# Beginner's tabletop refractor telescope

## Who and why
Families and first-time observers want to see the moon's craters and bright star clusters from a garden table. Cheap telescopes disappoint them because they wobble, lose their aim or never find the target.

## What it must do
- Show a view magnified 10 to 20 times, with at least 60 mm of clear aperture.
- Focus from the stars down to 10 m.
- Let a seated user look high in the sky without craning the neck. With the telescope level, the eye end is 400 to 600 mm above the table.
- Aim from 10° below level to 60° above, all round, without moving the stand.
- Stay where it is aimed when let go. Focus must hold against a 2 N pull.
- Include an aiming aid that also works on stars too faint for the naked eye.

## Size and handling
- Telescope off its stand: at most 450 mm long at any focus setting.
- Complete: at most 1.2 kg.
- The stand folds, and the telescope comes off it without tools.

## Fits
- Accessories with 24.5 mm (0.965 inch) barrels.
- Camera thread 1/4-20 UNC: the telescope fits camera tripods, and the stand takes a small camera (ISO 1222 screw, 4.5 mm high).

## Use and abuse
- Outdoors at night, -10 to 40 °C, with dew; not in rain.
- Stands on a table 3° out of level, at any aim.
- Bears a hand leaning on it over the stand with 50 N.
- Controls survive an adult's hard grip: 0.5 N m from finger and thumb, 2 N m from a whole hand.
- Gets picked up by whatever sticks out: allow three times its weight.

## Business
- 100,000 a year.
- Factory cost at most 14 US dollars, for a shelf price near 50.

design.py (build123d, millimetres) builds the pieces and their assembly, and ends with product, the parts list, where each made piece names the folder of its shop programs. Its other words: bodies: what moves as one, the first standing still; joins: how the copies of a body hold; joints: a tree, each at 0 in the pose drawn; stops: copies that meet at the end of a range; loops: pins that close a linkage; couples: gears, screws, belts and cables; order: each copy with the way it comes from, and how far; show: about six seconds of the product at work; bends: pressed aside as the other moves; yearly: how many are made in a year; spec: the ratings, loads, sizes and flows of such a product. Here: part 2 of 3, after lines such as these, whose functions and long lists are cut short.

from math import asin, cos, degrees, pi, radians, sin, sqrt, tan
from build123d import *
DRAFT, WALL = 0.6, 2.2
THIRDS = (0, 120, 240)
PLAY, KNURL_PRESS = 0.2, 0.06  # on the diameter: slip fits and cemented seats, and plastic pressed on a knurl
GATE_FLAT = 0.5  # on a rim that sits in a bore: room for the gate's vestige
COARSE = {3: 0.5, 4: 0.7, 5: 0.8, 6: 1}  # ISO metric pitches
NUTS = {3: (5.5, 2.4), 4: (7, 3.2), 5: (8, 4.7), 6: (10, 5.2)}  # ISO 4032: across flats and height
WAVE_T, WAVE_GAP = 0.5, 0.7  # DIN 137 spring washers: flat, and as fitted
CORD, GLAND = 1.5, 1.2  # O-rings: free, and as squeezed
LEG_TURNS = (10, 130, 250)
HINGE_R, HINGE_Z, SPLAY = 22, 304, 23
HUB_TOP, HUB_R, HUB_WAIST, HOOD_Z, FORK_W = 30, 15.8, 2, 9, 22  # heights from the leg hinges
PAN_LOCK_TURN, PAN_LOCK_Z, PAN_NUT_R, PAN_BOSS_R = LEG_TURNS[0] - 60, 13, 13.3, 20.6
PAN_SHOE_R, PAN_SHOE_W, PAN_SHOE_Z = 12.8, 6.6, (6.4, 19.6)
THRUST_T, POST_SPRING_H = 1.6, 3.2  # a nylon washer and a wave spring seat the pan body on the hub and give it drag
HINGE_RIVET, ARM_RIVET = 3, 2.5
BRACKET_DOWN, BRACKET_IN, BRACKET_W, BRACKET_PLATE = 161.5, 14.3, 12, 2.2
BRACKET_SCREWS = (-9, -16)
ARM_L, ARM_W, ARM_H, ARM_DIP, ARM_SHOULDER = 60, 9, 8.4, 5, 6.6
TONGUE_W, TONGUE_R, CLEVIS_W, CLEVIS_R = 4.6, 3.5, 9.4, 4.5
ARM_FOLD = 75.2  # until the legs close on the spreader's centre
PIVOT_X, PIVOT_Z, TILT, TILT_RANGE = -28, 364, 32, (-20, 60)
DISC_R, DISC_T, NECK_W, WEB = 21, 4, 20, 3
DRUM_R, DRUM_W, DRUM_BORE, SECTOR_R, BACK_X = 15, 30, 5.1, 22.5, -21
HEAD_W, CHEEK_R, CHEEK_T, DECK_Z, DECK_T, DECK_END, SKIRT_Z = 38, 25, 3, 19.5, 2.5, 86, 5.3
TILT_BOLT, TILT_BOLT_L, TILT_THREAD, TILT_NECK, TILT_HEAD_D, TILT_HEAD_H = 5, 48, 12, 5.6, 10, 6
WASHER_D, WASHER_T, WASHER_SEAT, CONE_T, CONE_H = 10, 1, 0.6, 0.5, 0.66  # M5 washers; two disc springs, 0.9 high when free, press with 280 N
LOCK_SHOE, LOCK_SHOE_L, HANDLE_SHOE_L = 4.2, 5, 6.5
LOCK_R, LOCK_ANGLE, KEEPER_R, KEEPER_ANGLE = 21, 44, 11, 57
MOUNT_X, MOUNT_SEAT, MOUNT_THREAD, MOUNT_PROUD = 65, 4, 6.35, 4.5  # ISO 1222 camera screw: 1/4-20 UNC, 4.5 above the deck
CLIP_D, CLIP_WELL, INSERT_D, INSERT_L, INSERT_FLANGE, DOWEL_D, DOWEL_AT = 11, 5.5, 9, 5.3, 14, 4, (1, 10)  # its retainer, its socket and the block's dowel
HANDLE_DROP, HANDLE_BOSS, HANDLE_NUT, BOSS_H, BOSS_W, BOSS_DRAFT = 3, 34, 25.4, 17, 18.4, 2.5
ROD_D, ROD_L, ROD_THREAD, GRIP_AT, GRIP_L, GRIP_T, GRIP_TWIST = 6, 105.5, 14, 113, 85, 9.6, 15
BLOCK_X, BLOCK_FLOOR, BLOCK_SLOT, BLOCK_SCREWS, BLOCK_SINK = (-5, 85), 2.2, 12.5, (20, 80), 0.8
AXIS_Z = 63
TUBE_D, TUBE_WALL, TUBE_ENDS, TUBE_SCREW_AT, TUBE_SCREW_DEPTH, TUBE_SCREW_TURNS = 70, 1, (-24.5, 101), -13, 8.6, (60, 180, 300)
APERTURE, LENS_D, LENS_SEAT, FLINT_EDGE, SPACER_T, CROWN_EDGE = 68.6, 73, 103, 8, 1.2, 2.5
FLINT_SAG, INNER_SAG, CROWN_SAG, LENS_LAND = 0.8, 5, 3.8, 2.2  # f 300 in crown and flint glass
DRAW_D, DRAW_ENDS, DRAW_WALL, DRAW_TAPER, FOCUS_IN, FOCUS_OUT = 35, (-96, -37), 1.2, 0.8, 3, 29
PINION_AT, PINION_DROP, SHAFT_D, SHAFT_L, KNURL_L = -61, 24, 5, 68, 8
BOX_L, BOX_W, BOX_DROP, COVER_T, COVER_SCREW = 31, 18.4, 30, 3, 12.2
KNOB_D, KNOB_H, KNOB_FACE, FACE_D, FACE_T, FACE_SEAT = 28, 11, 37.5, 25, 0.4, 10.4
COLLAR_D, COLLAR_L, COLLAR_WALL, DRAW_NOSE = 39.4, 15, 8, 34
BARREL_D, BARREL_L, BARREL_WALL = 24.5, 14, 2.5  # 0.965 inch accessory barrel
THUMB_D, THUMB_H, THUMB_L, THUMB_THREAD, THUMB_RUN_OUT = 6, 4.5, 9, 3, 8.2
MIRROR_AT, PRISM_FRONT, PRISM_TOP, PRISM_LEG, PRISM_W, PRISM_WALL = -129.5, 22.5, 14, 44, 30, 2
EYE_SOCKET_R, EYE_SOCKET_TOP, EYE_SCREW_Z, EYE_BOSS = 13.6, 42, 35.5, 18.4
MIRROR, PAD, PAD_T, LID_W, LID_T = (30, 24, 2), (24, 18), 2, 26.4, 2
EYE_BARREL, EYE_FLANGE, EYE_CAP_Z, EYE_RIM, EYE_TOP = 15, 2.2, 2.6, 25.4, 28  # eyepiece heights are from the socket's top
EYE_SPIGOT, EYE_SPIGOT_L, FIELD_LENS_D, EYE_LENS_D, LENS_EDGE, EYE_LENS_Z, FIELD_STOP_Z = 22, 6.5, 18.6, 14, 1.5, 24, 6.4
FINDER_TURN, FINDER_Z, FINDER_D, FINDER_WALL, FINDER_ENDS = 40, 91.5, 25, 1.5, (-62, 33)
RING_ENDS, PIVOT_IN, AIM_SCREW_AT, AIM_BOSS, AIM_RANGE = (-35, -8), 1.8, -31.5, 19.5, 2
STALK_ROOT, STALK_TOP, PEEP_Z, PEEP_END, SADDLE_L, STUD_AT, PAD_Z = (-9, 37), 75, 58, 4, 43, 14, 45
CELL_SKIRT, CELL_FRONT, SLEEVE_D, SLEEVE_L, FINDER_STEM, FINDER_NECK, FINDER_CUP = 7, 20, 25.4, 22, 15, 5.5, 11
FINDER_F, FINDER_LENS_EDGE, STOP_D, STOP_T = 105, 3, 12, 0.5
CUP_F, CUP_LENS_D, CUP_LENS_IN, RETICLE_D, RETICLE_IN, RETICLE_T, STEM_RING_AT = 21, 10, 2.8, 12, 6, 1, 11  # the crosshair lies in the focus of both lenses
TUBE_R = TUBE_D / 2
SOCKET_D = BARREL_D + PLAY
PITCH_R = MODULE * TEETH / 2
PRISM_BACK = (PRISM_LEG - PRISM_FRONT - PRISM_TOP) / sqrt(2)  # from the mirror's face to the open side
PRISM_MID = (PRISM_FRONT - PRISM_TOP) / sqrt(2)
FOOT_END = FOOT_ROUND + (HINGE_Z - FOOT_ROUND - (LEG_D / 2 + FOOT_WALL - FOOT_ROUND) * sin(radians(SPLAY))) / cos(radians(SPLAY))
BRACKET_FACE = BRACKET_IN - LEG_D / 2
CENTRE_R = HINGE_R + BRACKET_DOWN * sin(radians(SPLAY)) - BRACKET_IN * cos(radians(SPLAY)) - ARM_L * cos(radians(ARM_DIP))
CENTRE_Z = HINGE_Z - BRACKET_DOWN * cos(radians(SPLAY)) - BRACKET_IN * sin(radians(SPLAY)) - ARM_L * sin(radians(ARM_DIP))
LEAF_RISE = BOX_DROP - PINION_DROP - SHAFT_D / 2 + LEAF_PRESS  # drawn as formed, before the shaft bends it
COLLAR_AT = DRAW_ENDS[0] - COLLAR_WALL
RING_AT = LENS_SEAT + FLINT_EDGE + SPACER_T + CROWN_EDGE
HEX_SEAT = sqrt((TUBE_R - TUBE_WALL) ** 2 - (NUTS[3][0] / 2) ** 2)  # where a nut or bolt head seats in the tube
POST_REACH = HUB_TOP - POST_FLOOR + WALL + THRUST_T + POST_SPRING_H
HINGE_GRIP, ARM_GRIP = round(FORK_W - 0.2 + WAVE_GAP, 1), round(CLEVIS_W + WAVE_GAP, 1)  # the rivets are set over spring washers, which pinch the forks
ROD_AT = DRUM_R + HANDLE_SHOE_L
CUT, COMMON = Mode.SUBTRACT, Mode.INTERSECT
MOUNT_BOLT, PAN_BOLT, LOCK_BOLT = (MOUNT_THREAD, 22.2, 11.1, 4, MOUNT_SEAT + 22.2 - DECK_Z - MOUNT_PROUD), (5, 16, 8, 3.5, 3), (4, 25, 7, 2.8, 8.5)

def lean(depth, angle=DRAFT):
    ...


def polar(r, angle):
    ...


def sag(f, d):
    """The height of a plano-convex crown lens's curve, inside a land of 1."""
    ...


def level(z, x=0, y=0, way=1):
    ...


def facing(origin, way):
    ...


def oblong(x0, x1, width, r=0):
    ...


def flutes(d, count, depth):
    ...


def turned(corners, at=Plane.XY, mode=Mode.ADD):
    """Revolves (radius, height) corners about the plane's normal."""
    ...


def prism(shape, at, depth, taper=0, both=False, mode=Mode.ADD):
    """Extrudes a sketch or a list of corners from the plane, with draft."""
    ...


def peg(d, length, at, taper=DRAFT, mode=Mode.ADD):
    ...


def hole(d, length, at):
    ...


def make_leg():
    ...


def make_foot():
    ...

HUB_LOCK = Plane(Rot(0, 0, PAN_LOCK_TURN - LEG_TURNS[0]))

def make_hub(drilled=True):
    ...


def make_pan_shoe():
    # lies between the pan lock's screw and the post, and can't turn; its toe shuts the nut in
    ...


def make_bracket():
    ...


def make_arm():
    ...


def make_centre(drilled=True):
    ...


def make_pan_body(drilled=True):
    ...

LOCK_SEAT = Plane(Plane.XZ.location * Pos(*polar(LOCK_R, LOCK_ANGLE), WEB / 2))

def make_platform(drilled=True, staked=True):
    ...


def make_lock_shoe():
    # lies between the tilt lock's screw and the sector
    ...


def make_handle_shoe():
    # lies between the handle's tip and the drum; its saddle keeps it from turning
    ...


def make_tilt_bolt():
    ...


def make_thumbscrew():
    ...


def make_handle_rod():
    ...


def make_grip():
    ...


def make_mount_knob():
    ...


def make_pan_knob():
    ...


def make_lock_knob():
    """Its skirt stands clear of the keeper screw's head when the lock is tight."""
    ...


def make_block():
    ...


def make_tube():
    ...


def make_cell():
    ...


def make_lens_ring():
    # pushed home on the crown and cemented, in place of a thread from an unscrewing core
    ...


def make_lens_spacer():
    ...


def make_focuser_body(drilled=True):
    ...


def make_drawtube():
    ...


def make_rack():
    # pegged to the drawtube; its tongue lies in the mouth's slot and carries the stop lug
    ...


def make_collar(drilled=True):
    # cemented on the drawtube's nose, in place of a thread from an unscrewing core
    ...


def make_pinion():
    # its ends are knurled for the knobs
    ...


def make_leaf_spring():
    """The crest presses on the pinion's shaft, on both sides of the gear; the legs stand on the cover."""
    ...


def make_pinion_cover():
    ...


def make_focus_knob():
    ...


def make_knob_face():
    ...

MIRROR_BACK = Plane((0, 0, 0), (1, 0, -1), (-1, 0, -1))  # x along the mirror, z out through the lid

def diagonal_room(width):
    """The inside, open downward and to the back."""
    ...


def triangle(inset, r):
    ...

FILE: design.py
def make_diagonal(drilled=True):
    half, bore, barrel = PRISM_W / 2, BARREL_D / 2, Plane.YZ
    collar = COLLAR_AT - MIRROR_AT
    end = collar + BARREL_L
    with BuildPart() as p:
        prism(triangle(0, 0.7), Plane.XZ, half, DRAFT, both=True)
        turned([(0, PRISM_TOP - 1), (EYE_SOCKET_R, PRISM_TOP - 1), (EYE_SOCKET_R, EYE_SOCKET_TOP - 3.5), (EYE_SOCKET_R + 0.6, EYE_SOCKET_TOP - 3), (EYE_SOCKET_R + 0.6, EYE_SOCKET_TOP, 0.4), (0, EYE_SOCKET_TOP)])
        turned([(0, PRISM_FRONT - 1), (EYE_SOCKET_R, PRISM_FRONT - 1), (EYE_SOCKET_R, collar), (bore, collar), (bore, end - 0.5), (bore - 0.5, end), (0, end)], barrel)
        peg(7.6, 7, facing((0, 7 - EYE_BOSS, EYE_SCREW_Z), (0, -1, 0)), 2)
        prism([(-2.2, PRISM_TOP - 1), (2.2, PRISM_TOP - 1), (2.2, EYE_SCREW_Z), (-2.2, EYE_SCREW_Z)], Plane.XZ.offset(11), 3.4, 5)
        with BuildPart(mode=CUT):  # four ribs carry the mirror
            add(diagonal_room(PRISM_W - 5.4))
            with BuildPart(mode=CUT):
                for x in (-7, 7):
                    for y in (-12.5, 12.5):
                        prism(oblong(x - 1, x + 1, 4), level(PRISM_TOP, 0, y, -1), 24, DRAFT)
                split(bisect_by=MIRROR_BACK, keep=Keep.BOTTOM)
        with BuildPart(mode=CUT):  # seat of the lid
            add(diagonal_room(LID_W + PLAY))
            split(bisect_by=MIRROR_BACK.offset(PRISM_BACK - LID_T))
        hole(SOCKET_D, EYE_BARREL + 1, level(EYE_SOCKET_TOP, way=-1))
        peg(BARREL_D - 2.5, EYE_SOCKET_TOP - PRISM_TOP + 2.5, level(EYE_SOCKET_TOP, way=-1), mode=CUT)
        waist = bore - BARREL_WALL  # the wall is thick under the collar's screw, and the mouth flares to pass the cone of light
        turned([(0, PRISM_FRONT - 2.5), (waist - lean(end - PRISM_FRONT), PRISM_FRONT - 2.5), (waist, end - 5), (bore - 1.4, end), (0, end)], barrel, CUT)
        if drilled:
            hole(THUMB_THREAD, 7, facing((0, -EYE_BOSS, EYE_SCREW_Z), (0, 1, 0)))
        for way in (1, -1):  # sunk side panels, with a texture of small pyramids
            prism(triangle(1.4, 0.4), Plane.XZ.offset(way * half), -way * 0.4, 10, mode=CUT)
        stud = extrude(Pos(0, 0, -0.1) * Face.make_rect(1.8, 1.8), 0.5, taper=50, mode=Mode.PRIVATE).solid()
        add([Pos(PRISM_FRONT - 2.8 - 2 * i, -way * (half - 0.4), PRISM_TOP - 2.8 - 2 * k) * Rot(90 * way, 0, 0) * stud for way in (1, -1) for i in range(18) for k in range(18 - i)], clean=False)
    return p.part


def make_diagonal_lid():
    """Its ends are bevelled to lie against the housing's walls."""
    reach = PRISM_LEG / sqrt(2) - PRISM_WALL * sqrt(2) - LID_T - PLAY / 2
    with BuildPart() as p:
        prism([(PRISM_MID + way * (reach + rise), z) for way, rise, z in ((1, 0, 0), (1, 1.4, 1.4), (1, 1.4, LID_T), (-1, 1.4, LID_T), (-1, 1.4, 1.4), (-1, 0, 0))], Plane.XZ, LID_W / 2, both=True)
    return p.part


def make_mirror_pad():
    with BuildPart() as p:
        prism(oblong(-PAD[0] / 2, PAD[0] / 2, PAD[1], 1), Plane.XY, PAD_T)
    return p.part


def make_eyepiece_barrel():
    r, spigot, seat = BARREL_D / 2, EYE_SPIGOT / 2, (FIELD_LENS_D + PLAY) / 2
    top, bore = EYE_FLANGE + EYE_SPIGOT_L, r - BARREL_WALL
    with BuildPart() as p:
        turned([(bore, -EYE_BARREL), (r - 0.4, -EYE_BARREL), (r, 0.4 - EYE_BARREL), (r, 0), (14, 0.15, 0.4), (14, EYE_FLANGE - 0.25, 0.6), (spigot, EYE_FLANGE),
                (spigot, top), (seat + lean(top), top), (seat, 0), (seat - 1.1, 0), (seat - 1.1, -1.6), (bore - lean(EYE_BARREL), -1.6)])
    return p.part


def make_eyepiece_spacer():
    # holds the two lenses apart; its step is the field stop
    r, top = FIELD_LENS_D / 2, EYE_LENS_D / 2
    with BuildPart() as p:
        turned([(r - 1.5, LENS_EDGE), (r, LENS_EDGE), (r - 0.1, FIELD_STOP_Z + 1.3), (top + 0.3, FIELD_STOP_Z + 1.3), (top, EYE_LENS_Z), (top - 1.2, EYE_LENS_Z),
                (top - 1, FIELD_STOP_Z), (r - 1.6, FIELD_STOP_Z)])
        split(bisect_by=facing((r - GATE_FLAT, 0, LENS_EDGE), (1, 0, lean(1))), keep=Keep.BOTTOM)
    return p.part


def make_eyepiece_cap():
    # pushed home on the lenses, short of the barrel's flange, and cemented, in place of a thread from an unscrewing core
    bore, seat, lens = (EYE_SPIGOT + PLAY) / 2, (EYE_LENS_D + PLAY) / 2, EYE_LENS_Z + LENS_EDGE
    with BuildPart() as p:
        turned([(bore, EYE_CAP_Z), (12.6, EYE_CAP_Z), (12.85, EYE_RIM), (13.6, EYE_RIM), (13.6, EYE_TOP, 0.8), (12.2, EYE_TOP), (11.8, EYE_TOP - 0.8),
                (6.4, EYE_TOP - 0.8), (5.5, lens), (seat, lens), (seat, EYE_LENS_Z), (seat + 1.2, EYE_LENS_Z), (seat + 1.3, lens + 0.5), (bore - lean(lens), lens + 0.5)])
    return p.part


# ---------------------------------------------------------------- finder

def aim_hole(turn):
    return Plane(Pos(AIM_SCREW_AT, 0, FINDER_Z) * Rot(turn, 0, 0) * Pos(0, 0, AIM_BOSS) * Rot(180, 0, 0))


def make_finder_bracket(drilled=True):
    """x along the main tube, z out from its axis."""
    (rear, front), (root_x, root_z) = RING_ENDS, STALK_ROOT
    ring, top = Plane((0, 0, FINDER_Z), (0, 0, 1), (1, 0, 0)), STALK_TOP
    across = lambda x: Plane.YZ.offset(x)
    stalk = lambda inset: [(inset - 11, root_z - 2), (11 - inset, root_z - 2), (6 - inset, top + 4), (inset - 6, top + 4)]
    with BuildPart() as p:
        with BuildPart():
            prism([(rear, top + 3.5), (rear, top), (root_x, root_z), (root_x, root_z - 2), (7.5, root_z - 2), (7, PAD_Z - 1), (-21, top + 3.5)], Plane.XZ, 12, both=True)
            prism(stalk(-0.2), across(rear), 46, DRAFT, mode=COMMON)
            with BuildPart(mode=CUT):  # open to the front
                prism([(rear + 3.6, top - 0.5), (root_x - 2.2, PAD_Z), (20, PAD_Z - 0.5), (20, top + 1.5)], Plane.XZ, 12, both=True)
                prism(stalk(2), across(20), -56, DRAFT, mode=COMMON)
        turned([(0, rear), (16.9, rear), (16.85, rear + 3), (16.6, rear + 3), (16.55, rear + 5), (16.3, rear + 5), (16.25, rear + 7), (15.3, rear + 7.5), (15, front), (0, front)], ring)
        for turn in THIRDS:
            prism(oblong(12, AIM_BOSS, 7, 1.5), Plane(ring.location * Rot(0, 0, turn) * Pos(0, 0, rear)), 7.2, 1)
        with BuildPart():  # sighting tube
            peg(9.4, 32, facing((PEEP_END - 32, 0, PEEP_Z), (1, 0, 0)))
            prism([(rear + 1, top), (root_x + 1, root_z), (20, root_z), (20, top)], Plane.XZ, 12, both=True, mode=COMMON)
        with BuildPart():  # saddle foot
            peg(2 * (TUBE_R + 3.2), SADDLE_L, across(root_x))
            prism([(-12.5, 28), (12.5, 28), (12.5, 45), (-12.5, 45)], across(root_x), SADDLE_L, DRAFT, mode=COMMON)
        with BuildPart():
            prism([(-8, 32), (8, 32), (8, PAD_Z + lean(STUD_AT - root_x), 1.5), (-8, PAD_Z + lean(STUD_AT - root_x), 1.5)], across(root_x), 33, DRAFT)
            prism([(rear, top), (root_x, root_z), (root_x, 20), (rear, 20)], Plane.XZ, 12, both=True, mode=CUT)
        with BuildPart(mode=CUT):
            prism(oblong(root_x + 2.5, 21.5, 11, 1), level(30), PAD_Z - 33, 1)
            prism(oblong(STUD_AT - 5.8, STUD_AT - 3.8, 14), level(PAD_Z, way=-1), 15, DRAFT, mode=CUT)
        hole(TUBE_D, 60, across(-15))
        hole(3.4, 14, level(32, STUD_AT))
        peg(5.6, 34, facing((PEEP_END - 33, 0, PEEP_Z), (1, 0, 0)), mode=CUT)
        lip, gland, floor = SLEEVE_D / 2 + 0.3, FINDER_D / 2 + GLAND, front - PIVOT_IN - CORD / 2  # the finder passes the lip, and pivots in an O-ring
        turned([(0, rear), (13.5, rear), (13.2, floor - 2), (lip, floor - 1.5), (lip, floor), (gland, floor), (gland, front), (0, front)], ring, CUT)
        for turn in THIRDS if drilled else ():
            hole(THUMB_THREAD, 7, aim_hole(turn))
    return p.part


def make_finder_tube():
    with BuildPart() as p:
        with BuildSketch(level(FINDER_ENDS[0])):
            Circle(FINDER_D / 2)
            Circle(FINDER_D / 2 - FINDER_WALL, mode=CUT)
        extrude(amount=FINDER_ENDS[1] - FINDER_ENDS[0])
    return p.part


def make_finder_stop():
    # behind the single lens, which is sharp only at f/9
    with BuildPart() as p:
        with BuildSketch():
            Circle(FINDER_D / 2 - PLAY)
            Circle(STOP_D / 2, mode=CUT)
        extrude(amount=STOP_T)
    return p.part


def make_finder_cell():
    """z = 0 at the tube's front end."""
    r, seat = FINDER_D / 2 + PLAY / 2, STOP_T + FINDER_LENS_EDGE
    with BuildPart() as p:
        prism(flutes(28.8, 48, 0.3), level(-CELL_SKIRT), 4, DRAFT)
        peg(27.8, CELL_SKIRT + CELL_FRONT, level(-CELL_SKIRT))
        turned([(0, -CELL_SKIRT), (r + lean(CELL_SKIRT + seat), -CELL_SKIRT), (r, seat), (11.3, seat), (11.3, seat + 1.5), (12, seat + 1.5), (12.2, CELL_FRONT), (0, CELL_FRONT)], mode=CUT)
    return p.part


def make_finder_sleeve():
    """z = 0 at the tube's rear end, toward the eye. The bore narrows to its mouth, where it guides the eyepiece."""
    spigot, stem, r = FINDER_D / 2 - FINDER_WALL - PLAY / 2, (FINDER_STEM + PLAY) / 2, SLEEVE_D / 2
    with BuildPart() as p:
        prism(flutes(SLEEVE_D, 48, 0.25), Plane.XY, 3, DRAFT)
        turned([(0, -8), (spigot - lean(8), -8), (spigot, 0), (r - 0.4, 0), (r - 0.45, 4, 0.8), (10.6, 4), (10.2, SLEEVE_L, 1.8), (0, SLEEVE_L)])
        turned([(0, -8), (spigot - 1.8, -8), (spigot - 2, 2), (stem + lean(SLEEVE_L - 5, 0.5), 4), (stem, SLEEVE_L - 1), (stem + 0.4, SLEEVE_L), (0, SLEEVE_L)], mode=CUT)
    return p.part


def make_finder_eyepiece():
    """It slides in the sleeve to focus, with crosshair and eye lens, and an O-ring holds it there."""
    r, end, seat = FINDER_STEM / 2, SLEEVE_L + FINDER_CUP, (CUP_LENS_D + PLAY) / 2
    cup, disc, face = SLEEVE_L + FINDER_NECK, (RETICLE_D + PLAY) / 2, RETICLE_IN + RETICLE_T
    with BuildPart() as p:
        turned([(disc, RETICLE_IN - 0.5), (r, RETICLE_IN - 0.5, 0.4), (r, cup), (10.3, cup, 1), (10.3, end), (8.5, end), (8.4, end - 2.5), (7.1, end - 2.5), (7, end - 0.6),
                (4.6, end - 0.6), (4, end - CUP_LENS_IN), (seat, end - CUP_LENS_IN), (seat + lean(end - face), face), (disc, face)])
        turned(oblong(r + PLAY - GLAND, r + 1, CORD + 0.5), level(STEM_RING_AT), CUT)
    return p.part


# ---------------------------------------------------------------- bought parts

def make_lens(d, edge, rear_sag, front_sag, land=1.0):
    """A lens with flat lands at its rim; a positive sag is convex."""
    r = d / 2 - land
    with BuildPart() as p:
        with BuildSketch(Plane.XZ):
            with BuildLine():
                Polyline((r, 0), (d / 2, 0), (d / 2, edge), (r, edge))
                for z, sag in ((0, -rear_sag), (edge, front_sag)):
                    TangentArc((0, z + sag), (r, z), tangent=(1, 0)) if sag else Line((0, z), (r, z))
                Line((0, -rear_sag), (0, edge + front_sag))
            make_face()
        revolve(axis=Axis.Z)
    return p.part


def make_mirror():
    with BuildPart() as p:
        Box(*MIRROR, align=(Align.CENTER, Align.CENTER, Align.MIN))
    return p.part


def hexagon(flats):
    return [polar(flats / sqrt(3), 60 * k) for k in range(6)]

def make_nut(d, collar=0):
    flats, height = NUTS[d]
    with BuildPart() as p:
        prism(hexagon(flats), Plane.XY, height)
        turned([(0, 0), (flats / 2, 0), (0.6 * flats, 0.06 * flats), (0.6 * flats, height - 0.06 * flats), (flats / 2, height), (0, height)], mode=COMMON)
        if collar:
            peg(flats - 0.5, collar, level(height), 20)
        hole(d, height + collar, Plane.XY)
    return p.part


def make_hex_bolt(d, length, flats, head):
    with BuildPart() as p:
        prism(hexagon(flats), Plane.XY, head)
        turned([(0, 0), (d / 2, 0), (d / 2, 0.12 * d - length), (0.38 * d, -length), (0, -length)])
    return p.part


def make_tapping_screw(d, length):
    r, head = 0.95 * d, 0.83 * d
    with BuildPart() as p:
        turned([(0, -length), (0.1 * d, -length), (d / 2, 0.8 * d - length), (d / 2, 0), (r, 0), (r, head, 0.55 * d), (0, head)])
        for turn in (0, 90):
            prism(oblong(-0.5 * d, 0.5 * d, 0.24 * d), Plane(Rot(0, 0, turn) * Pos(0, 0, head)), -0.45 * d, mode=CUT)
    return p.part


def make_countersunk_screw():
    with BuildPart() as p:
        turned([(0, -12), (1.5, -12), (1.5, -1.86), (3.36, 0), (0, 0)])
        prism(hexagon(2), Plane.XY, -1.3, mode=CUT)
    return p.part


def make_rivet(d, grip):
    r, head = 0.875 * d, 0.6 * d
    with BuildPart() as p:
        turned([(0, head), (r, head, 0.95 * head), (r, 0), (d / 2, 0), (d / 2, -grip), (r, -grip), (r, -grip - head, 0.95 * head), (0, -grip - head)])
    return p.part


def make_washer(bore, d, thickness):
    with BuildPart() as p:
        turned([(bore / 2, 0), (d / 2, 0), (d / 2, thickness), (bore / 2, thickness)])
    return p.part


def make_wave_washer(bore, d):
    return make_washer(bore, d, WAVE_T)


def make_disc_spring():
    with BuildPart() as p:
        turned([(2.6, CONE_H - CONE_T), (6, 0), (6, CONE_T), (2.6, CONE_H)])
    return p.part


def make_o_ring(bore):
    with BuildPart() as p:
        Torus((bore + CORD) / 2, CORD / 2)
    return p.part


def make_insert():
    r, body, flange = MOUNT_THREAD / 2, INSERT_D / 2, INSERT_FLANGE / 2
    with BuildPart() as p:
        turned([(r, 0), (body, 0), (body, INSERT_L), (flange, INSERT_L), (flange, INSERT_L + 1.2), (r, INSERT_L + 1.2)])
    return p.part


def make_thumb_nut():
    with BuildPart() as p:
        turned([(1.5, 0), (3, 0), (3, 3.9), (6, 3.9), (6, 6.9), (1.5, 6.9)])
    return p.part


# ---------------------------------------------------------------- places

TO_X, TO_NEAR, TO_FAR, OVER = Rot(0, 90, 0), Rot(90, 0, 0), Rot(-90, 0, 0), Rot(180, 0, 0)
HUB = Pos(0, 0, HINGE_Z) * Rot(0, 0, LEG_TURNS[0])
LEGS = [Rot(0, 0, turn) * Pos(HINGE_R, 0, HINGE_Z) * Rot(0, -SPLAY, 0) for turn in LEG_TURNS]
BRACKETS = [leg * Pos(-BRACKET_IN, 0, -BRACKET_DOWN) for leg in LEGS]
ARMS = [Rot(0, 0, turn) * Pos(CENTRE_R, 0, CENTRE_Z) * Rot(0, -ARM_DIP, 0) for turn in LEG_TURNS]
PAN = Pos(0, 0, HINGE_Z + HUB_TOP)
POST_END = PAN * Pos(0, 0, -POST_REACH) * OVER
PAN_LOCK = Rot(0, 0, PAN_LOCK_TURN) * Pos(0, 0, HINGE_Z + PAN_LOCK_Z) * TO_X
PAN_KNOB = PAN_LOCK * Pos(0, 0, PAN_SHOE_R + PAN_BOLT[1] - PAN_BOLT[4])
HEAD = Pos(PIVOT_X, 0, PIVOT_Z) * Rot(0, -TILT, 0)
NEAR, FAR_CHEEK = HEAD * TO_NEAR, HEAD * TO_FAR * Pos(0, 0, HEAD_W / 2)
TILT_LOCK = NEAR * Pos(polar(LOCK_R, LOCK_ANGLE))
LOCK_KNOB = TILT_LOCK * Pos(0, 0, WEB / 2 + LOCK_SHOE_L + LOCK_BOLT[1] - LOCK_BOLT[4])
HANDLE = HEAD * Rot(0, -90 - HANDLE_DROP, 0)
MOUNT_KNOB = HEAD * Pos(MOUNT_X, 0, MOUNT_SEAT) * OVER
OPTIC = HEAD * Pos(0, 0, AXIS_Z) * TO_X
PINION = OPTIC * Pos(PINION_DROP, 0, PINION_AT) * TO_NEAR
PINION_BOX = OPTIC * Pos(BOX_DROP, 0, PINION_AT) * TO_X
KNOBS = [PINION * side * Pos(0, 0, KNOB_FACE - KNOB_H) for side in (Location(), OVER)]
DIAGONAL = HEAD * Pos(MIRROR_AT, 0, AXIS_Z)
BACK = DIAGONAL * MIRROR_BACK.location
EYEPIECE = DIAGONAL * Pos(0, 0, EYE_SOCKET_TOP)
STALK = HEAD * Pos(0, 0, AXIS_Z) * Rot(-FINDER_TURN, 0, 0)
FINDER = STALK * Pos(0, 0, FINDER_Z) * TO_X
FINDER_FRONT, FINDER_REAR = FINDER * Pos(0, 0, FINDER_ENDS[1]), FINDER * Pos(0, 0, FINDER_ENDS[0]) * OVER
FINDER_PIVOT = FINDER * Pos(0, 0, RING_ENDS[1] - PIVOT_IN)
TUBE_SCREWS = [OPTIC * Rot(0, 0, turn) * Pos(TUBE_R, 0, TUBE_SCREW_AT) * TO_X for turn in TUBE_SCREW_TURNS]
THUMBSCREWS = [*(FINDER * Rot(0, 0, 180 + turn) * Pos(FINDER_D / 2, 0, AIM_SCREW_AT) * TO_X for turn in THIRDS),
               DIAGONAL * Pos(0, -BARREL_D / 2, EYE_SCREW_Z) * TO_NEAR, OPTIC * Pos(0, BARREL_D / 2, COLLAR_AT + COLLAR_WALL / 2) * TO_FAR]

if __name__ == "__main__":
    leg, foot, bracket, arm, knob, face, thumbscrew = make_leg(), make_foot(), make_bracket(), make_arm(), make_focus_knob(), make_knob_face(), make_thumbscrew()
    small_screw, large_screw = make_tapping_screw(2.2, 6.5), make_tapping_screw(2.9, 9.5)
    hinge_rivet, arm_rivet = make_rivet(HINGE_RIVET, HINGE_GRIP), make_rivet(ARM_RIVET, ARM_GRIP)
    assembly = Compound(children=[
        HUB * make_hub(),  # Hub-1
        *[at * leg for at in LEGS],  # Leg
        *[at * Pos(0, 0, -FOOT_END) * foot for at in LEGS],  # Foot
        *[at * TO_NEAR * Pos(0, 0, FORK_W / 2 - 0.1) * hinge_rivet for at in LEGS],  # Hinge rivet
        *[at * TO_FAR * Pos(0, 0, FORK_W / 2 - 0.1 + WAVE_GAP - WAVE_T) * make_wave_washer(3.2, 7) for at in LEGS],  # Hinge spring washer
        *[at * bracket for at in BRACKETS],  # Leg bracket
        *[at * Pos(BRACKET_FACE - BRACKET_PLATE, 0, z) * Rot(0, -90, 0) * small_screw for at in BRACKETS for z in BRACKET_SCREWS],  # Bracket screw
        *[at * arm for at in ARMS],  # Spreader arm
        Pos(0, 0, CENTRE_Z) * Rot(0, 0, LEG_TURNS[0]) * make_centre(),  # Spreader centre-1
        *[at * TO_NEAR * Pos(0, 0, CLEVIS_W / 2) * arm_rivet for at in BRACKETS + ARMS],  # Spreader rivet
        *[at * TO_FAR * Pos(0, 0, CLEVIS_W / 2 + WAVE_GAP - WAVE_T) * make_wave_washer(2.7, 6) for at in BRACKETS + ARMS],  # Spreader spring washer
        HUB * HUB_LOCK.location * make_pan_shoe(),  # Pan shoe-1
        PAN_LOCK * Pos(0, 0, PAN_NUT_R) * make_nut(PAN_BOLT[0]),  # Pan nut-1
        PAN_KNOB * make_pan_knob(),  # Pan knob-1
        PAN_KNOB * Pos(0, 0, PAN_BOLT[4]) * make_hex_bolt(*PAN_BOLT[:4]),  # Pan lock screw-1
        PAN * make_pan_body(),  # Pan body-1
        POST_END * Pos(0, 0, -POST_SPRING_H - THRUST_T) * make_washer(8.4, 16, THRUST_T),  # Thrust washer-1
        POST_END * Pos(0, 0, -POST_SPRING_H) * make_washer(9, 14, POST_SPRING_H),  # Post wave spring-1
        POST_END * make_washer(4.3, 16, 1),  # Post washer-1
        POST_END * Pos(0, 0, 1) * make_tapping_screw(4.2, 13),  # Post screw-1
        HEAD * make_platform(),  # Platform-1
        *[HEAD * side * Pos(0, 0, DRUM_W / 2) * make_washer(5.3, WASHER_D, WASHER_T) for side in (TO_NEAR, TO_FAR)],  # Friction washer
        NEAR * Pos(0, 0, HEAD_W / 2) * make_tilt_bolt(),  # Tilt bolt-1
        FAR_CHEEK * make_washer(5.3, WASHER_D, WASHER_T),  # Tilt washer-1
        *[FAR_CHEEK * Pos(0, 0, WASHER_T + CONE_H) * side * make_disc_spring() for side in (OVER, Location())],  # Disc spring
        FAR_CHEEK * Pos(0, 0, WASHER_T + 2 * CONE_H) * make_nut(TILT_BOLT, 1.5),  # Tilt nut-1
        NEAR * Pos(*polar(KEEPER_R, KEEPER_ANGLE), HEAD_W / 2) * large_screw,  # Keeper screw-1
        TILT_LOCK * Pos(0, 0, HEAD_W / 2 - CHEEK_T - NUTS[4][1]) * Rot(0, 0, 90) * make_nut(LOCK_BOLT[0]),  # Lock nut-1
        HEAD * LOCK_SEAT.location * make_lock_shoe(),  # Lock shoe-1
        LOCK_KNOB * make_lock_knob(),  # Lock knob-1
        LOCK_KNOB * Pos(0, 0, LOCK_BOLT[4]) * make_hex_bolt(*LOCK_BOLT[:4]),  # Tilt lock screw-1
        HANDLE * Pos(0, 0, HANDLE_NUT) * Rot(0, 0, 90) * make_nut(ROD_D),  # Handle nut-1
        HANDLE * make_handle_shoe(),  # Handle shoe-1
        HANDLE * Pos(0, 0, ROD_AT) * make_handle_rod(),  # Handle rod-1
        HANDLE * Pos(0, 0, GRIP_AT) * Rot(0, 0, GRIP_TWIST) * make_grip(),  # Grip-1
        MOUNT_KNOB * make_mount_knob(),  # Mount knob-1
        MOUNT_KNOB * Pos(0, 0, MOUNT_BOLT[4]) * make_hex_bolt(*MOUNT_BOLT[:4]),  # Mount screw-1
        HEAD * Pos(MOUNT_X, 0, DECK_Z - CLIP_WELL + MOUNT_PROUD) * make_washer(MOUNT_THREAD, CLIP_D, 0.5),  # Mount retainer-1
        HEAD * Pos(0, 0, DECK_Z) * make_block(),  # Mounting block-1
        HEAD * Pos(MOUNT_X, 0, DECK_Z) * make_insert(),  # Mount nut-1
        *[HEAD * Pos(x, 0, DECK_Z + BLOCK_SINK) * OVER * make_countersunk_screw() for x in BLOCK_SCREWS],  # Block screw
        *[OPTIC * Pos(HEX_SEAT, 0, z) * Rot(0, -90, 0) * make_nut(3) for z in BLOCK_SCREWS],  # Block nut
        OPTIC * make_tube(),  # Main tube-1
        OPTIC * make_cell(),  # Lens cell-1
        OPTIC * Pos(0, 0, LENS_SEAT) * make_lens(LENS_D, FLINT_EDGE, FLINT_SAG, -INNER_SAG, LENS_LAND),  # Flint lens-1
        OPTIC * Pos(0, 0, LENS_SEAT + FLINT_EDGE) * make_lens_spacer(),  # Lens spacer-1
        OPTIC * Pos(0, 0, RING_AT - CROWN_EDGE) * make_lens(LENS_D, CROWN_EDGE, INNER_SAG, CROWN_SAG, LENS_LAND),  # Crown lens-1
        OPTIC * Pos(0, 0, RING_AT) * make_lens_ring(),  # Lens ring-1
        OPTIC * make_focuser_body(),  # Focuser body-1
        *[at * large_screw for at in TUBE_SCREWS],  # Tube screw
        OPTIC * make_drawtube(),  # Drawtube-1
        OPTIC * make_rack(),  # Rack-1
        OPTIC * Pos(0, 0, COLLAR_AT) * make_collar(),  # Collar-1
        PINION * make_pinion(),  # Pinion-1
        PINION_BOX * Pos(0, 0, -LEAF_RISE) * OVER * make_leaf_spring(),  # Leaf spring-1
        PINION_BOX * make_pinion_cover(),  # Pinion cover-1
        *[PINION_BOX * Pos(way * COVER_SCREW, 0, COVER_T) * make_tapping_screw(2.2, 9.5) for way in (1, -1)],  # Cover screw
        *[at * knob for at in KNOBS],  # Focus knob
        *[at * Pos(0, 0, FACE_SEAT) * face for at in KNOBS],  # Knob face
        DIAGONAL * make_diagonal(),  # Diagonal housing-1
        BACK * make_mirror(),  # Mirror-1
        BACK * Pos(0, 0, MIRROR[2]) * make_mirror_pad(),  # Mirror pad-1
        BACK * Pos(0, 0, PRISM_BACK - LID_T) * make_diagonal_lid(),  # Diagonal lid-1
        EYEPIECE * make_eyepiece_barrel(),  # Eyepiece barrel-1
        EYEPIECE * make_lens(FIELD_LENS_D, LENS_EDGE, 2.3, 0, 1.2),  # Field lens-1
        EYEPIECE * make_eyepiece_spacer(),  # Eyepiece spacer-1
        EYEPIECE * Pos(0, 0, EYE_LENS_Z) * make_lens(EYE_LENS_D, LENS_EDGE, 2.6, 0, 1.2),  # Eye lens-1
        EYEPIECE * make_eyepiece_cap(),  # Eyepiece cap-1
        STALK * make_finder_bracket(),  # Finder bracket-1
        STALK * Pos(STUD_AT, 0, HEX_SEAT) * OVER * make_hex_bolt(3, 18, NUTS[3][0], 2),  # Finder stud-1
        STALK * Pos(STUD_AT, 0, TUBE_R) * make_nut(3),  # Stud nut-1
        STALK * Pos(STUD_AT, 0, PAD_Z) * make_thumb_nut(),  # Finder nut-1
        FINDER * make_finder_tube(),  # Finder tube-1
        FINDER_PIVOT * make_o_ring(FINDER_D),  # Bracket O-ring-1
        FINDER_FRONT * make_finder_stop(),  # Finder stop-1
        FINDER_FRONT * Pos(0, 0, STOP_T) * make_lens(FINDER_D - 0.4, FINDER_LENS_EDGE, 0, sag(FINDER_F, FINDER_D - 0.4)),  # Finder objective-1
        FINDER_FRONT * make_finder_cell(),  # Finder cell-1
        FINDER_REAR * make_finder_sleeve(),  # Finder sleeve-1
        FINDER_REAR * Pos(0, 0, RETICLE_IN) * make_lens(RETICLE_D, RETICLE_T, 0, 0),  # Crosshair disc-1
        FINDER_REAR * make_finder_eyepiece(),  # Finder eyepiece-1
        FINDER_REAR * Pos(0, 0, SLEEVE_L + FINDER_CUP - CUP_LENS_IN - LENS_EDGE) * make_lens(CUP_LENS_D, LENS_EDGE, sag(CUP_F, CUP_LENS_D), 0),  # Finder eye lens-1
        FINDER_REAR * Pos(0, 0, STEM_RING_AT) * make_o_ring(FINDER_STEM - 2),  # Stem O-ring-1
        *[at * thumbscrew for at in THUMBSCREWS],  # Thumbscrew
    ])


def spot(frame, *at):
    return list((frame * Pos(*at)).position)


def way(frame, *axis):
    return list(Vector(spot(frame, *axis)) - frame.position)


def made(name, material, finish, **words):
    return {name: {"folder": name.lower().replace(" ", "_"), "material": material, "finish": finish, **words}}


def glass(name, bought, finish="clear"):
    return {name: {"bought": bought, "material": "glass", "finish": finish}}


def thread(male, d, pitch, start, end):
    return [{"male": male, "d": d, "pitch": pitch, "from": [0, 0, start], "to": [0, 0, end]}]


def put(copies, frame=None, axis=(0, 0, 1), travel=25):
    step = {"put": copies.split(", ")}
    return step | {"from": way(frame, *axis), "travel": travel} if frame else step


def group(name, steps, frame, axis=(0, 0, 1), travel=25):
    return [{"group": name, "steps": steps}, put("@" + name, frame, axis, travel)]


def rivet(name, k, frame, travel):
    return put(f"{name} spring washer-{k}", frame, (0, 1, 0), 10), put(f"{name} rivet-{k}", frame, (0, -1, 0), travel)


def hinge(name, on, moves, frame, **words):
    return {"name": name, "type": "hinge", "on": on, "moves": moves, "at": spot(frame, 0, 0, 0), "axis": way(frame, 0, 0, 1), **words}


def draw(name, on, moves, frame, slide, turn=180, **words):
    """A barrel that turns and slides in its socket, and pulls right out."""
    return hinge(name, on, moves, frame, range={"slide": slide, "turn": [-turn, turn]}, comes_out=True, **words) | {"type": "turn-slide"}

def screw(name, on, frame, d, travel):
    """A clamping screw, from tight until it leaves its thread."""
    return hinge(name, on, name, frame, pitch=COARSE[d], range=[0, 360 * travel / COARSE[d]], comes_out=True) | {"type": "screw"}


GLOSS, BLACK, BRIGHT = "#101012 plastic", "#1c1c1e plastic", "chrome"
DOWN, WORLD, THREE = (0, 0, -1), Location(), (1, 2, 3)
FOCUS_TURN = [degrees(-FOCUS_IN / PITCH_R), degrees(FOCUS_OUT / PITCH_R)]
FINDER_SLIDE = [RING_ENDS[1] + CELL_SKIRT - FINDER_ENDS[1], RING_ENDS[1] - FINDER_ENDS[0] + SLEEVE_L + FINDER_CUP]  # from its cell on the ring until it is out
AIM_SCREWS = [f"aim screw {k}" for k in THREE]
AIM_THREADS = [{"male": False, "d": THUMB_THREAD, "pitch": COARSE[THUMB_THREAD], "from": [AIM_SCREW_AT, y0, FINDER_Z + z0], "to": [AIM_SCREW_AT, y1, FINDER_Z + z1]}
               for turn in THIRDS for (z0, y0), (z1, y1) in [(polar(AIM_BOSS, turn), polar(13.5, turn))]]

product = {
    "name": "Refractor telescope 70/300 on a tabletop tripod",
    "yearly": 100000,
    "pieces": {
        **made("Hub", "PA6-GF30", BLACK),
        **made("Leg", "aluminium 6063-T6", "aluminium"),
        **made("Foot", "rubber EPDM", "black rubber"),
        **made("Leg bracket", "ABS", BLACK),
        **made("Spreader arm", "ABS", BLACK),
        **made("Spreader centre", "ABS", BLACK),
        **made("Pan shoe", "PA6-GF30", BLACK),
        **made("Pan knob", "ABS", BLACK),
        **made("Pan body", "PA6-GF30", BLACK),
        **made("Platform", "PA6-GF30", BLACK, set=True),
        **made("Tilt bolt", "cold-heading steel C10C", BRIGHT, threads=thread(True, TILT_BOLT, COARSE[TILT_BOLT], -TILT_BOLT_L, TILT_THREAD - TILT_BOLT_L)),
        **made("Lock shoe", "PA6-GF30", BLACK),
        **made("Handle shoe", "PA6-GF30", BLACK),
        **made("Lock knob", "ABS", BLACK),
        **made("Handle rod", "bolt steel 23MnB4", BRIGHT, threads=thread(True, ROD_D, COARSE[ROD_D], 0, ROD_THREAD)),
        **made("Grip", "ABS", GLOSS),
        **made("Mount knob", "ABS", BLACK),
        **made("Mounting block", "ABS", BLACK),
        **made("Main tube", "aluminium 6063-T6", "white paint", inside="black paint"),
        **made("Lens cell", "ABS", GLOSS),
        **made("Lens spacer", "ABS", BLACK),
        **made("Lens ring", "ABS", BLACK),
        **made("Focuser body", "ABS", GLOSS),
        **made("Rack", "zinc", "zinc"),
        **made("Drawtube", "ABS", BRIGHT, inside=BLACK),
        **made("Collar", "ABS", GLOSS, threads=[{"male": False, "d": THUMB_THREAD, "pitch": COARSE[THUMB_THREAD], "from": [0, 19, COLLAR_WALL / 2], "to": [0, SOCKET_D / 2, COLLAR_WALL / 2]}]),
        **made("Pinion", "cold-heading steel C10C", "zinc steel"),
        **made("Leaf spring", "spring steel", "blackened steel", flexible=True),
        **made("Pinion cover", "ABS", BLACK),
        **made("Focus knob", "ABS", BLACK),
        **made("Knob face", "aluminium 1050-H14", "aluminium"),
        **made("Diagonal housing", "ABS", GLOSS, threads=[{"male": False, "d": THUMB_THREAD, "pitch": COARSE[THUMB_THREAD], "from": [0, -EYE_BOSS, EYE_SCREW_Z], "to": [0, -SOCKET_D / 2, EYE_SCREW_Z]}]),
        **made("Mirror pad", "foam", "grey foam"),
        **made("Diagonal lid", "ABS", BLACK),
        **made("Eyepiece barrel", "ABS", GLOSS),
        **made("Eyepiece spacer", "ABS", BLACK),
        **made("Eyepiece cap", "ABS", GLOSS),
        **made("Finder bracket", "ABS", GLOSS, threads=AIM_THREADS),
        **made("Finder tube", "ABS", "white plastic", inside="black paint"),
        **made("Finder stop", "ABS", BLACK),
        **made("Finder cell", "ABS", GLOSS),
        **made("Finder sleeve", "ABS", GLOSS),
        **made("Finder eyepiece", "ABS", BLACK),
        **made("Thumbscrew", "cold-heading steel C10C", BRIGHT, threads=thread(True, THUMB_THREAD, COARSE[THUMB_THREAD], 0, THUMB_RUN_OUT)),
        **glass("Flint lens", "achromat 70 mm f 300, flint element"),
        **glass("Crown lens", "achromat 70 mm f 300, crown element"),
        **glass("Mirror", "front-coated mirror 30 x 24 x 2", BRIGHT),
        **glass("Field lens", "plano-convex lens f 30"),
        **glass("Eye lens", "plano-convex lens f 15"),
        **glass("Finder objective", f"plano-convex lens f {FINDER_F}"),
        **glass("Crosshair disc", "glass crosshair reticle"),
        **glass("Finder eye lens", f"plano-convex lens f {CUP_F}"),
        "Hinge rivet": {"bought": f"RIVET {HINGE_RIVET}x{HINGE_GRIP}"},
        "Hinge spring washer": {"bought": "DIN137 M3"},
        "Spreader rivet": {"bought": f"RIVET {ARM_RIVET}x{ARM_GRIP}"},
        "Spreader spring washer": {"bought": "DIN137 M2.5"},
        "Bracket screw": {"bought": "TAPPING 2.2x6.5"},
        "Pan nut": {"bought": "ISO4032 M5"},
        "Pan lock screw": {"bought": "ISO4017 M5x16"},
        "Thrust washer": {"bought": "NYLON M8"},
        "Post wave spring": {"bought": f"crest-to-crest wave spring 14 x 9, free length 5, 80 N at {POST_SPRING_H}", "material": "stainless spring steel 301", "finish": "stainless steel"},
        "Post washer": {"bought": "wide washer 4.3 x 16 x 1", "material": "mild steel S235", "finish": "zinc steel"},
        "Post screw": {"bought": "TAPPING 4.2x13"},
        "Friction washer": {"bought": "NYLON M5"},
        "Tilt washer": {"bought": "ISO7089 M5"},
        "Disc spring": {"bought": "disc spring DIN 2093, 12 x 5.2 x 0.5", "material": "stainless spring steel 301", "finish": "stainless steel"},
        "Tilt nut": {"bought": "ISO7040 M5"},
        "Keeper screw": {"bought": "TAPPING 2.9x9.5", "finish": "blackened steel"},  # reaches into the drum and keeps the platform on while the bolt is out
        "Lock nut": {"bought": "ISO4032 M4"},
        "Tilt lock screw": {"bought": "ISO4017 M4x25"},
        "Handle nut": {"bought": "ISO4032 M6"},
        "Mount screw": {"bought": "hexagon bolt 1/4-20 UNC x 7/8 inch", "material": "mild steel S235", "finish": "zinc steel", "threads": thread(True, MOUNT_THREAD, 1.27, 0, -MOUNT_BOLT[1])},
        "Mount retainer": {"bought": "push-on retaining clip for a 1/4 inch screw", "material": "spring steel", "finish": "blackened steel"},
        "Mount nut": {"bought": "flanged knurled insert nut 1/4-20 UNC", "material": "brass C360", "finish": "brass", "threads": thread(False, MOUNT_THREAD, 1.27, 0, INSERT_L + 1.2)},
        "Block screw": {"bought": "ISO10642 M3x12"},
        "Block nut": {"bought": "ISO4032 M3"},
        "Tube screw": {"bought": "TAPPING 2.9x9.5", "finish": "blackened steel"},
        "Cover screw": {"bought": "TAPPING 2.2x9.5"},
        "Finder stud": {"bought": "ISO4017 M3x18"},
        "Stud nut": {"bought": "ISO4032 M3"},
        "Finder nut": {"bought": "DIN466 M3", "finish": BRIGHT},
        "Bracket O-ring": {"bought": f"ORING {FINDER_D}x{CORD}"},
        "Stem O-ring": {"bought": f"ORING {FINDER_STEM - 2}x{CORD}"},
    },
    "bodies": {
        "hub": ["Hub-1", "Pan nut-1", "Pan shoe-1", "Thrust washer-1", *(f"Hinge {name}-{k}" for name in ("rivet", "spring washer") for k in THREE)],
        **{f"leg {k}": [f"Leg-{k}", f"Foot-{k}", f"Leg bracket-{k}", f"Bracket screw-{2 * k - 1}", f"Bracket screw-{2 * k}", f"Spreader rivet-{k}", f"Spreader spring washer-{k}"]
           for k in THREE},
        **{f"arm {k}": [f"Spreader arm-{k}"] for k in THREE},
        "centre": ["Spreader centre-1", *(f"Spreader {name}-{k + 3}" for name in ("rivet", "spring washer") for k in THREE)],
        "pan lock": ["Pan knob-1", "Pan lock screw-1"],
        "pan body": ["Pan body-1", "Post wave spring-1", "Post washer-1", "Post screw-1", "Friction washer-1", "Friction washer-2"],
        "tilt lock": ["Lock knob-1", "Tilt lock screw-1"],
        "handle": ["Handle rod-1", "Grip-1"],
        # the mount knob and the finder's nut also unscrew, to take tube and bracket off for packing
        "telescope": [f"{name}-{k + 1}" for count, names in (
            (1, "Platform, Tilt bolt, Tilt washer, Tilt nut, Keeper screw, Lock nut, Lock shoe, Handle nut, Handle shoe, Mount knob, Mount screw, Mount retainer, "
                "Mounting block, Mount nut, Main tube, Lens cell, Flint lens, Lens spacer, Crown lens, Lens ring, Focuser body, Leaf spring, Pinion cover, "
                "Finder bracket, Bracket O-ring, Finder stud, Stud nut, Finder nut"),
            (2, "Disc spring, Block screw, Block nut, Cover screw"), (3, "Tube screw")) for name in names.split(", ") for k in range(count)],
        "finder": ["Finder tube-1", "Finder stop-1", "Finder objective-1", "Finder cell-1", "Finder sleeve-1"],
        "finder eyepiece": ["Finder eyepiece-1", "Crosshair disc-1", "Finder eye lens-1", "Stem O-ring-1"],
        **{name: [f"Thumbscrew-{k}"] for k, name in enumerate((*AIM_SCREWS, "eyepiece screw", "collar screw"), 1)},
        "pinion": ["Pinion-1", "Focus knob-1", "Focus knob-2", "Knob face-1", "Knob face-2"],
        "drawtube": ["Drawtube-1", "Rack-1", "Collar-1"],
        "diagonal": ["Diagonal housing-1", "Mirror-1", "Mirror pad-1", "Diagonal lid-1"],
        "eyepiece": ["Eyepiece barrel-1", "Field lens-1", "Eyepiece spacer-1", "Eye lens-1", "Eyepiece cap-1"],
    },
    "joins": [  # the feet are stretched over the legs; the mirror's pad is double-sided tape
        *([f"Foot-{k}", f"Leg-{k}", "press"] for k in THREE),
        ["Pan knob-1", "Pan lock screw-1", "overmould"], ["Lock knob-1", "Tilt lock screw-1", "overmould"], ["Mount knob-1", "Mount screw-1", "overmould"],
        ["Grip-1", "Handle rod-1", "press"], ["Lens cell-1", "Main tube-1", "glue"], ["Rack-1", "Drawtube-1", "glue"],
        ["Tilt bolt-1", "Platform-1", "press"], ["Platform-1", "Handle nut-1", "stake"], ["Platform-1", "Lock nut-1", "stake"],
        ["Mount nut-1", "Mounting block-1", "press"], ["Mount retainer-1", "Mount screw-1", "clamp"],
        ["Lens ring-1", "Lens cell-1", "glue"], ["Collar-1", "Drawtube-1", "glue"], ["Eyepiece cap-1", "Eyepiece barrel-1", "glue"],
        *([f"Focus knob-{k}", "Pinion-1", "press"] for k in (1, 2)), *([f"Knob face-{k}", f"Focus knob-{k}", "glue"] for k in (1, 2)),
        ["Mirror-1", "Mirror pad-1", "glue"], ["Mirror pad-1", "Diagonal lid-1", "glue"], ["Diagonal lid-1", "Diagonal housing-1", "glue"],
        ["Finder cell-1", "Finder tube-1", "glue"], ["Finder sleeve-1", "Finder tube-1", "glue"],
        ["Crosshair disc-1", "Finder eyepiece-1", "glue"], ["Finder eye lens-1", "Finder eyepiece-1", "glue"],
    ],
    "joints": [
        screw("pan lock", "hub", PAN_LOCK, PAN_BOLT[0], PAN_BOSS_R - PAN_SHOE_R),
        hinge("pan", "hub", "pan body", PAN, after={"pan lock": 180}, holds_by=["Pan shoe-1", "Pan body-1"]),
        # the tilt lock holds it too, and the disc springs press the cheeks on the friction washers
        hinge("tilt", "pan body", "telescope", NEAR, range=[end - TILT for end in TILT_RANGE], after={"handle": 180, "tilt lock": 180}, holds_by=["Handle shoe-1", "Pan body-1"]),
        screw("handle", "telescope", HANDLE, ROD_D, HANDLE_BOSS - ROD_AT),
        screw("tilt lock", "telescope", TILT_LOCK, LOCK_BOLT[0], (HEAD_W - WEB) / 2 - LOCK_SHOE_L),
        hinge("focus knob", "telescope", "pinion", PINION, range=FOCUS_TURN, holds_by=["Leaf spring-1", "Pinion-1"]),
        {"name": "focus", "type": "slide", "on": "telescope", "moves": "drawtube", "at": spot(OPTIC, 0, 0, PINION_AT), "axis": way(OPTIC, *DOWN), "range": [-FOCUS_IN, FOCUS_OUT]},
        screw("collar screw", "drawtube", THUMBSCREWS[4], THUMB_THREAD, THUMB_RUN_OUT),
        # turned straight down, the eyepiece would meet the grip
        draw("diagonal", "drawtube", "diagonal", OPTIC * Pos(0, 0, COLLAR_AT) * OVER, [0, BARREL_L + 1], 150, after={"collar screw": 180}, holds_by=["Thumbscrew-5", "Diagonal housing-1"]),
        screw("eyepiece screw", "diagonal", THUMBSCREWS[3], THUMB_THREAD, THUMB_RUN_OUT),
        draw("eyepiece", "diagonal", "eyepiece", EYEPIECE, [0, EYE_BARREL + 1], after={"eyepiece screw": 180}, holds_by=["Thumbscrew-4", "Eyepiece barrel-1"]),
        *(screw(name, "telescope", at, THUMB_THREAD, THUMB_RUN_OUT) for name, at in zip(AIM_SCREWS, THUMBSCREWS)),
        # the three screws tip the finder about the ring's O-ring in both planes, one backing off as another drives
        draw("finder", "telescope", "finder", FINDER_PIVOT, FINDER_SLIDE, AIM_RANGE, about=way(FINDER, 0, 1, 0), after=dict.fromkeys(AIM_SCREWS, 720),
             holds_by=["Thumbscrew-1", "Finder tube-1"]),
        draw("finder focus", "finder", "finder eyepiece", FINDER_REAR, [-FINDER_NECK, SLEEVE_L - RETICLE_IN + 1], holds_by=["Stem O-ring-1", "Finder sleeve-1"]),
        # leg, arm and centre hinges have no range of their own; "fold" works them all through the loops
        *(hinge(f"leg {k}", "hub", f"leg {k}", LEGS[k - 1] * TO_FAR) for k in THREE),
        hinge("fold", "leg 1", "arm 1", BRACKETS[0] * TO_FAR, range=[0, ARM_FOLD], lifted=True, holds_by=["Spreader arm-1", "Spreader centre-1"]),
        *(hinge(f"arm {k}", f"leg {k}", f"arm {k}", BRACKETS[k - 1] * TO_FAR) for k in (2, 3)),
        hinge("centre", "arm 1", "centre", ARMS[0] * TO_FAR),
    ],
    "loops": [{"between": [f"arm {k}", "centre"], "at": spot(ARMS[k - 1], 0, 0, 0), "axis": way(ARMS[k - 1], 0, 1, 0)} for k in (2, 3)],
    "couples": [{"follows": "focus", "drive": "focus knob", "ratio": radians(PITCH_R), "between": ["Rack-1", "Pinion-1"]}],
    "bends": [["Leaf spring-1", "Pinion-1"]],
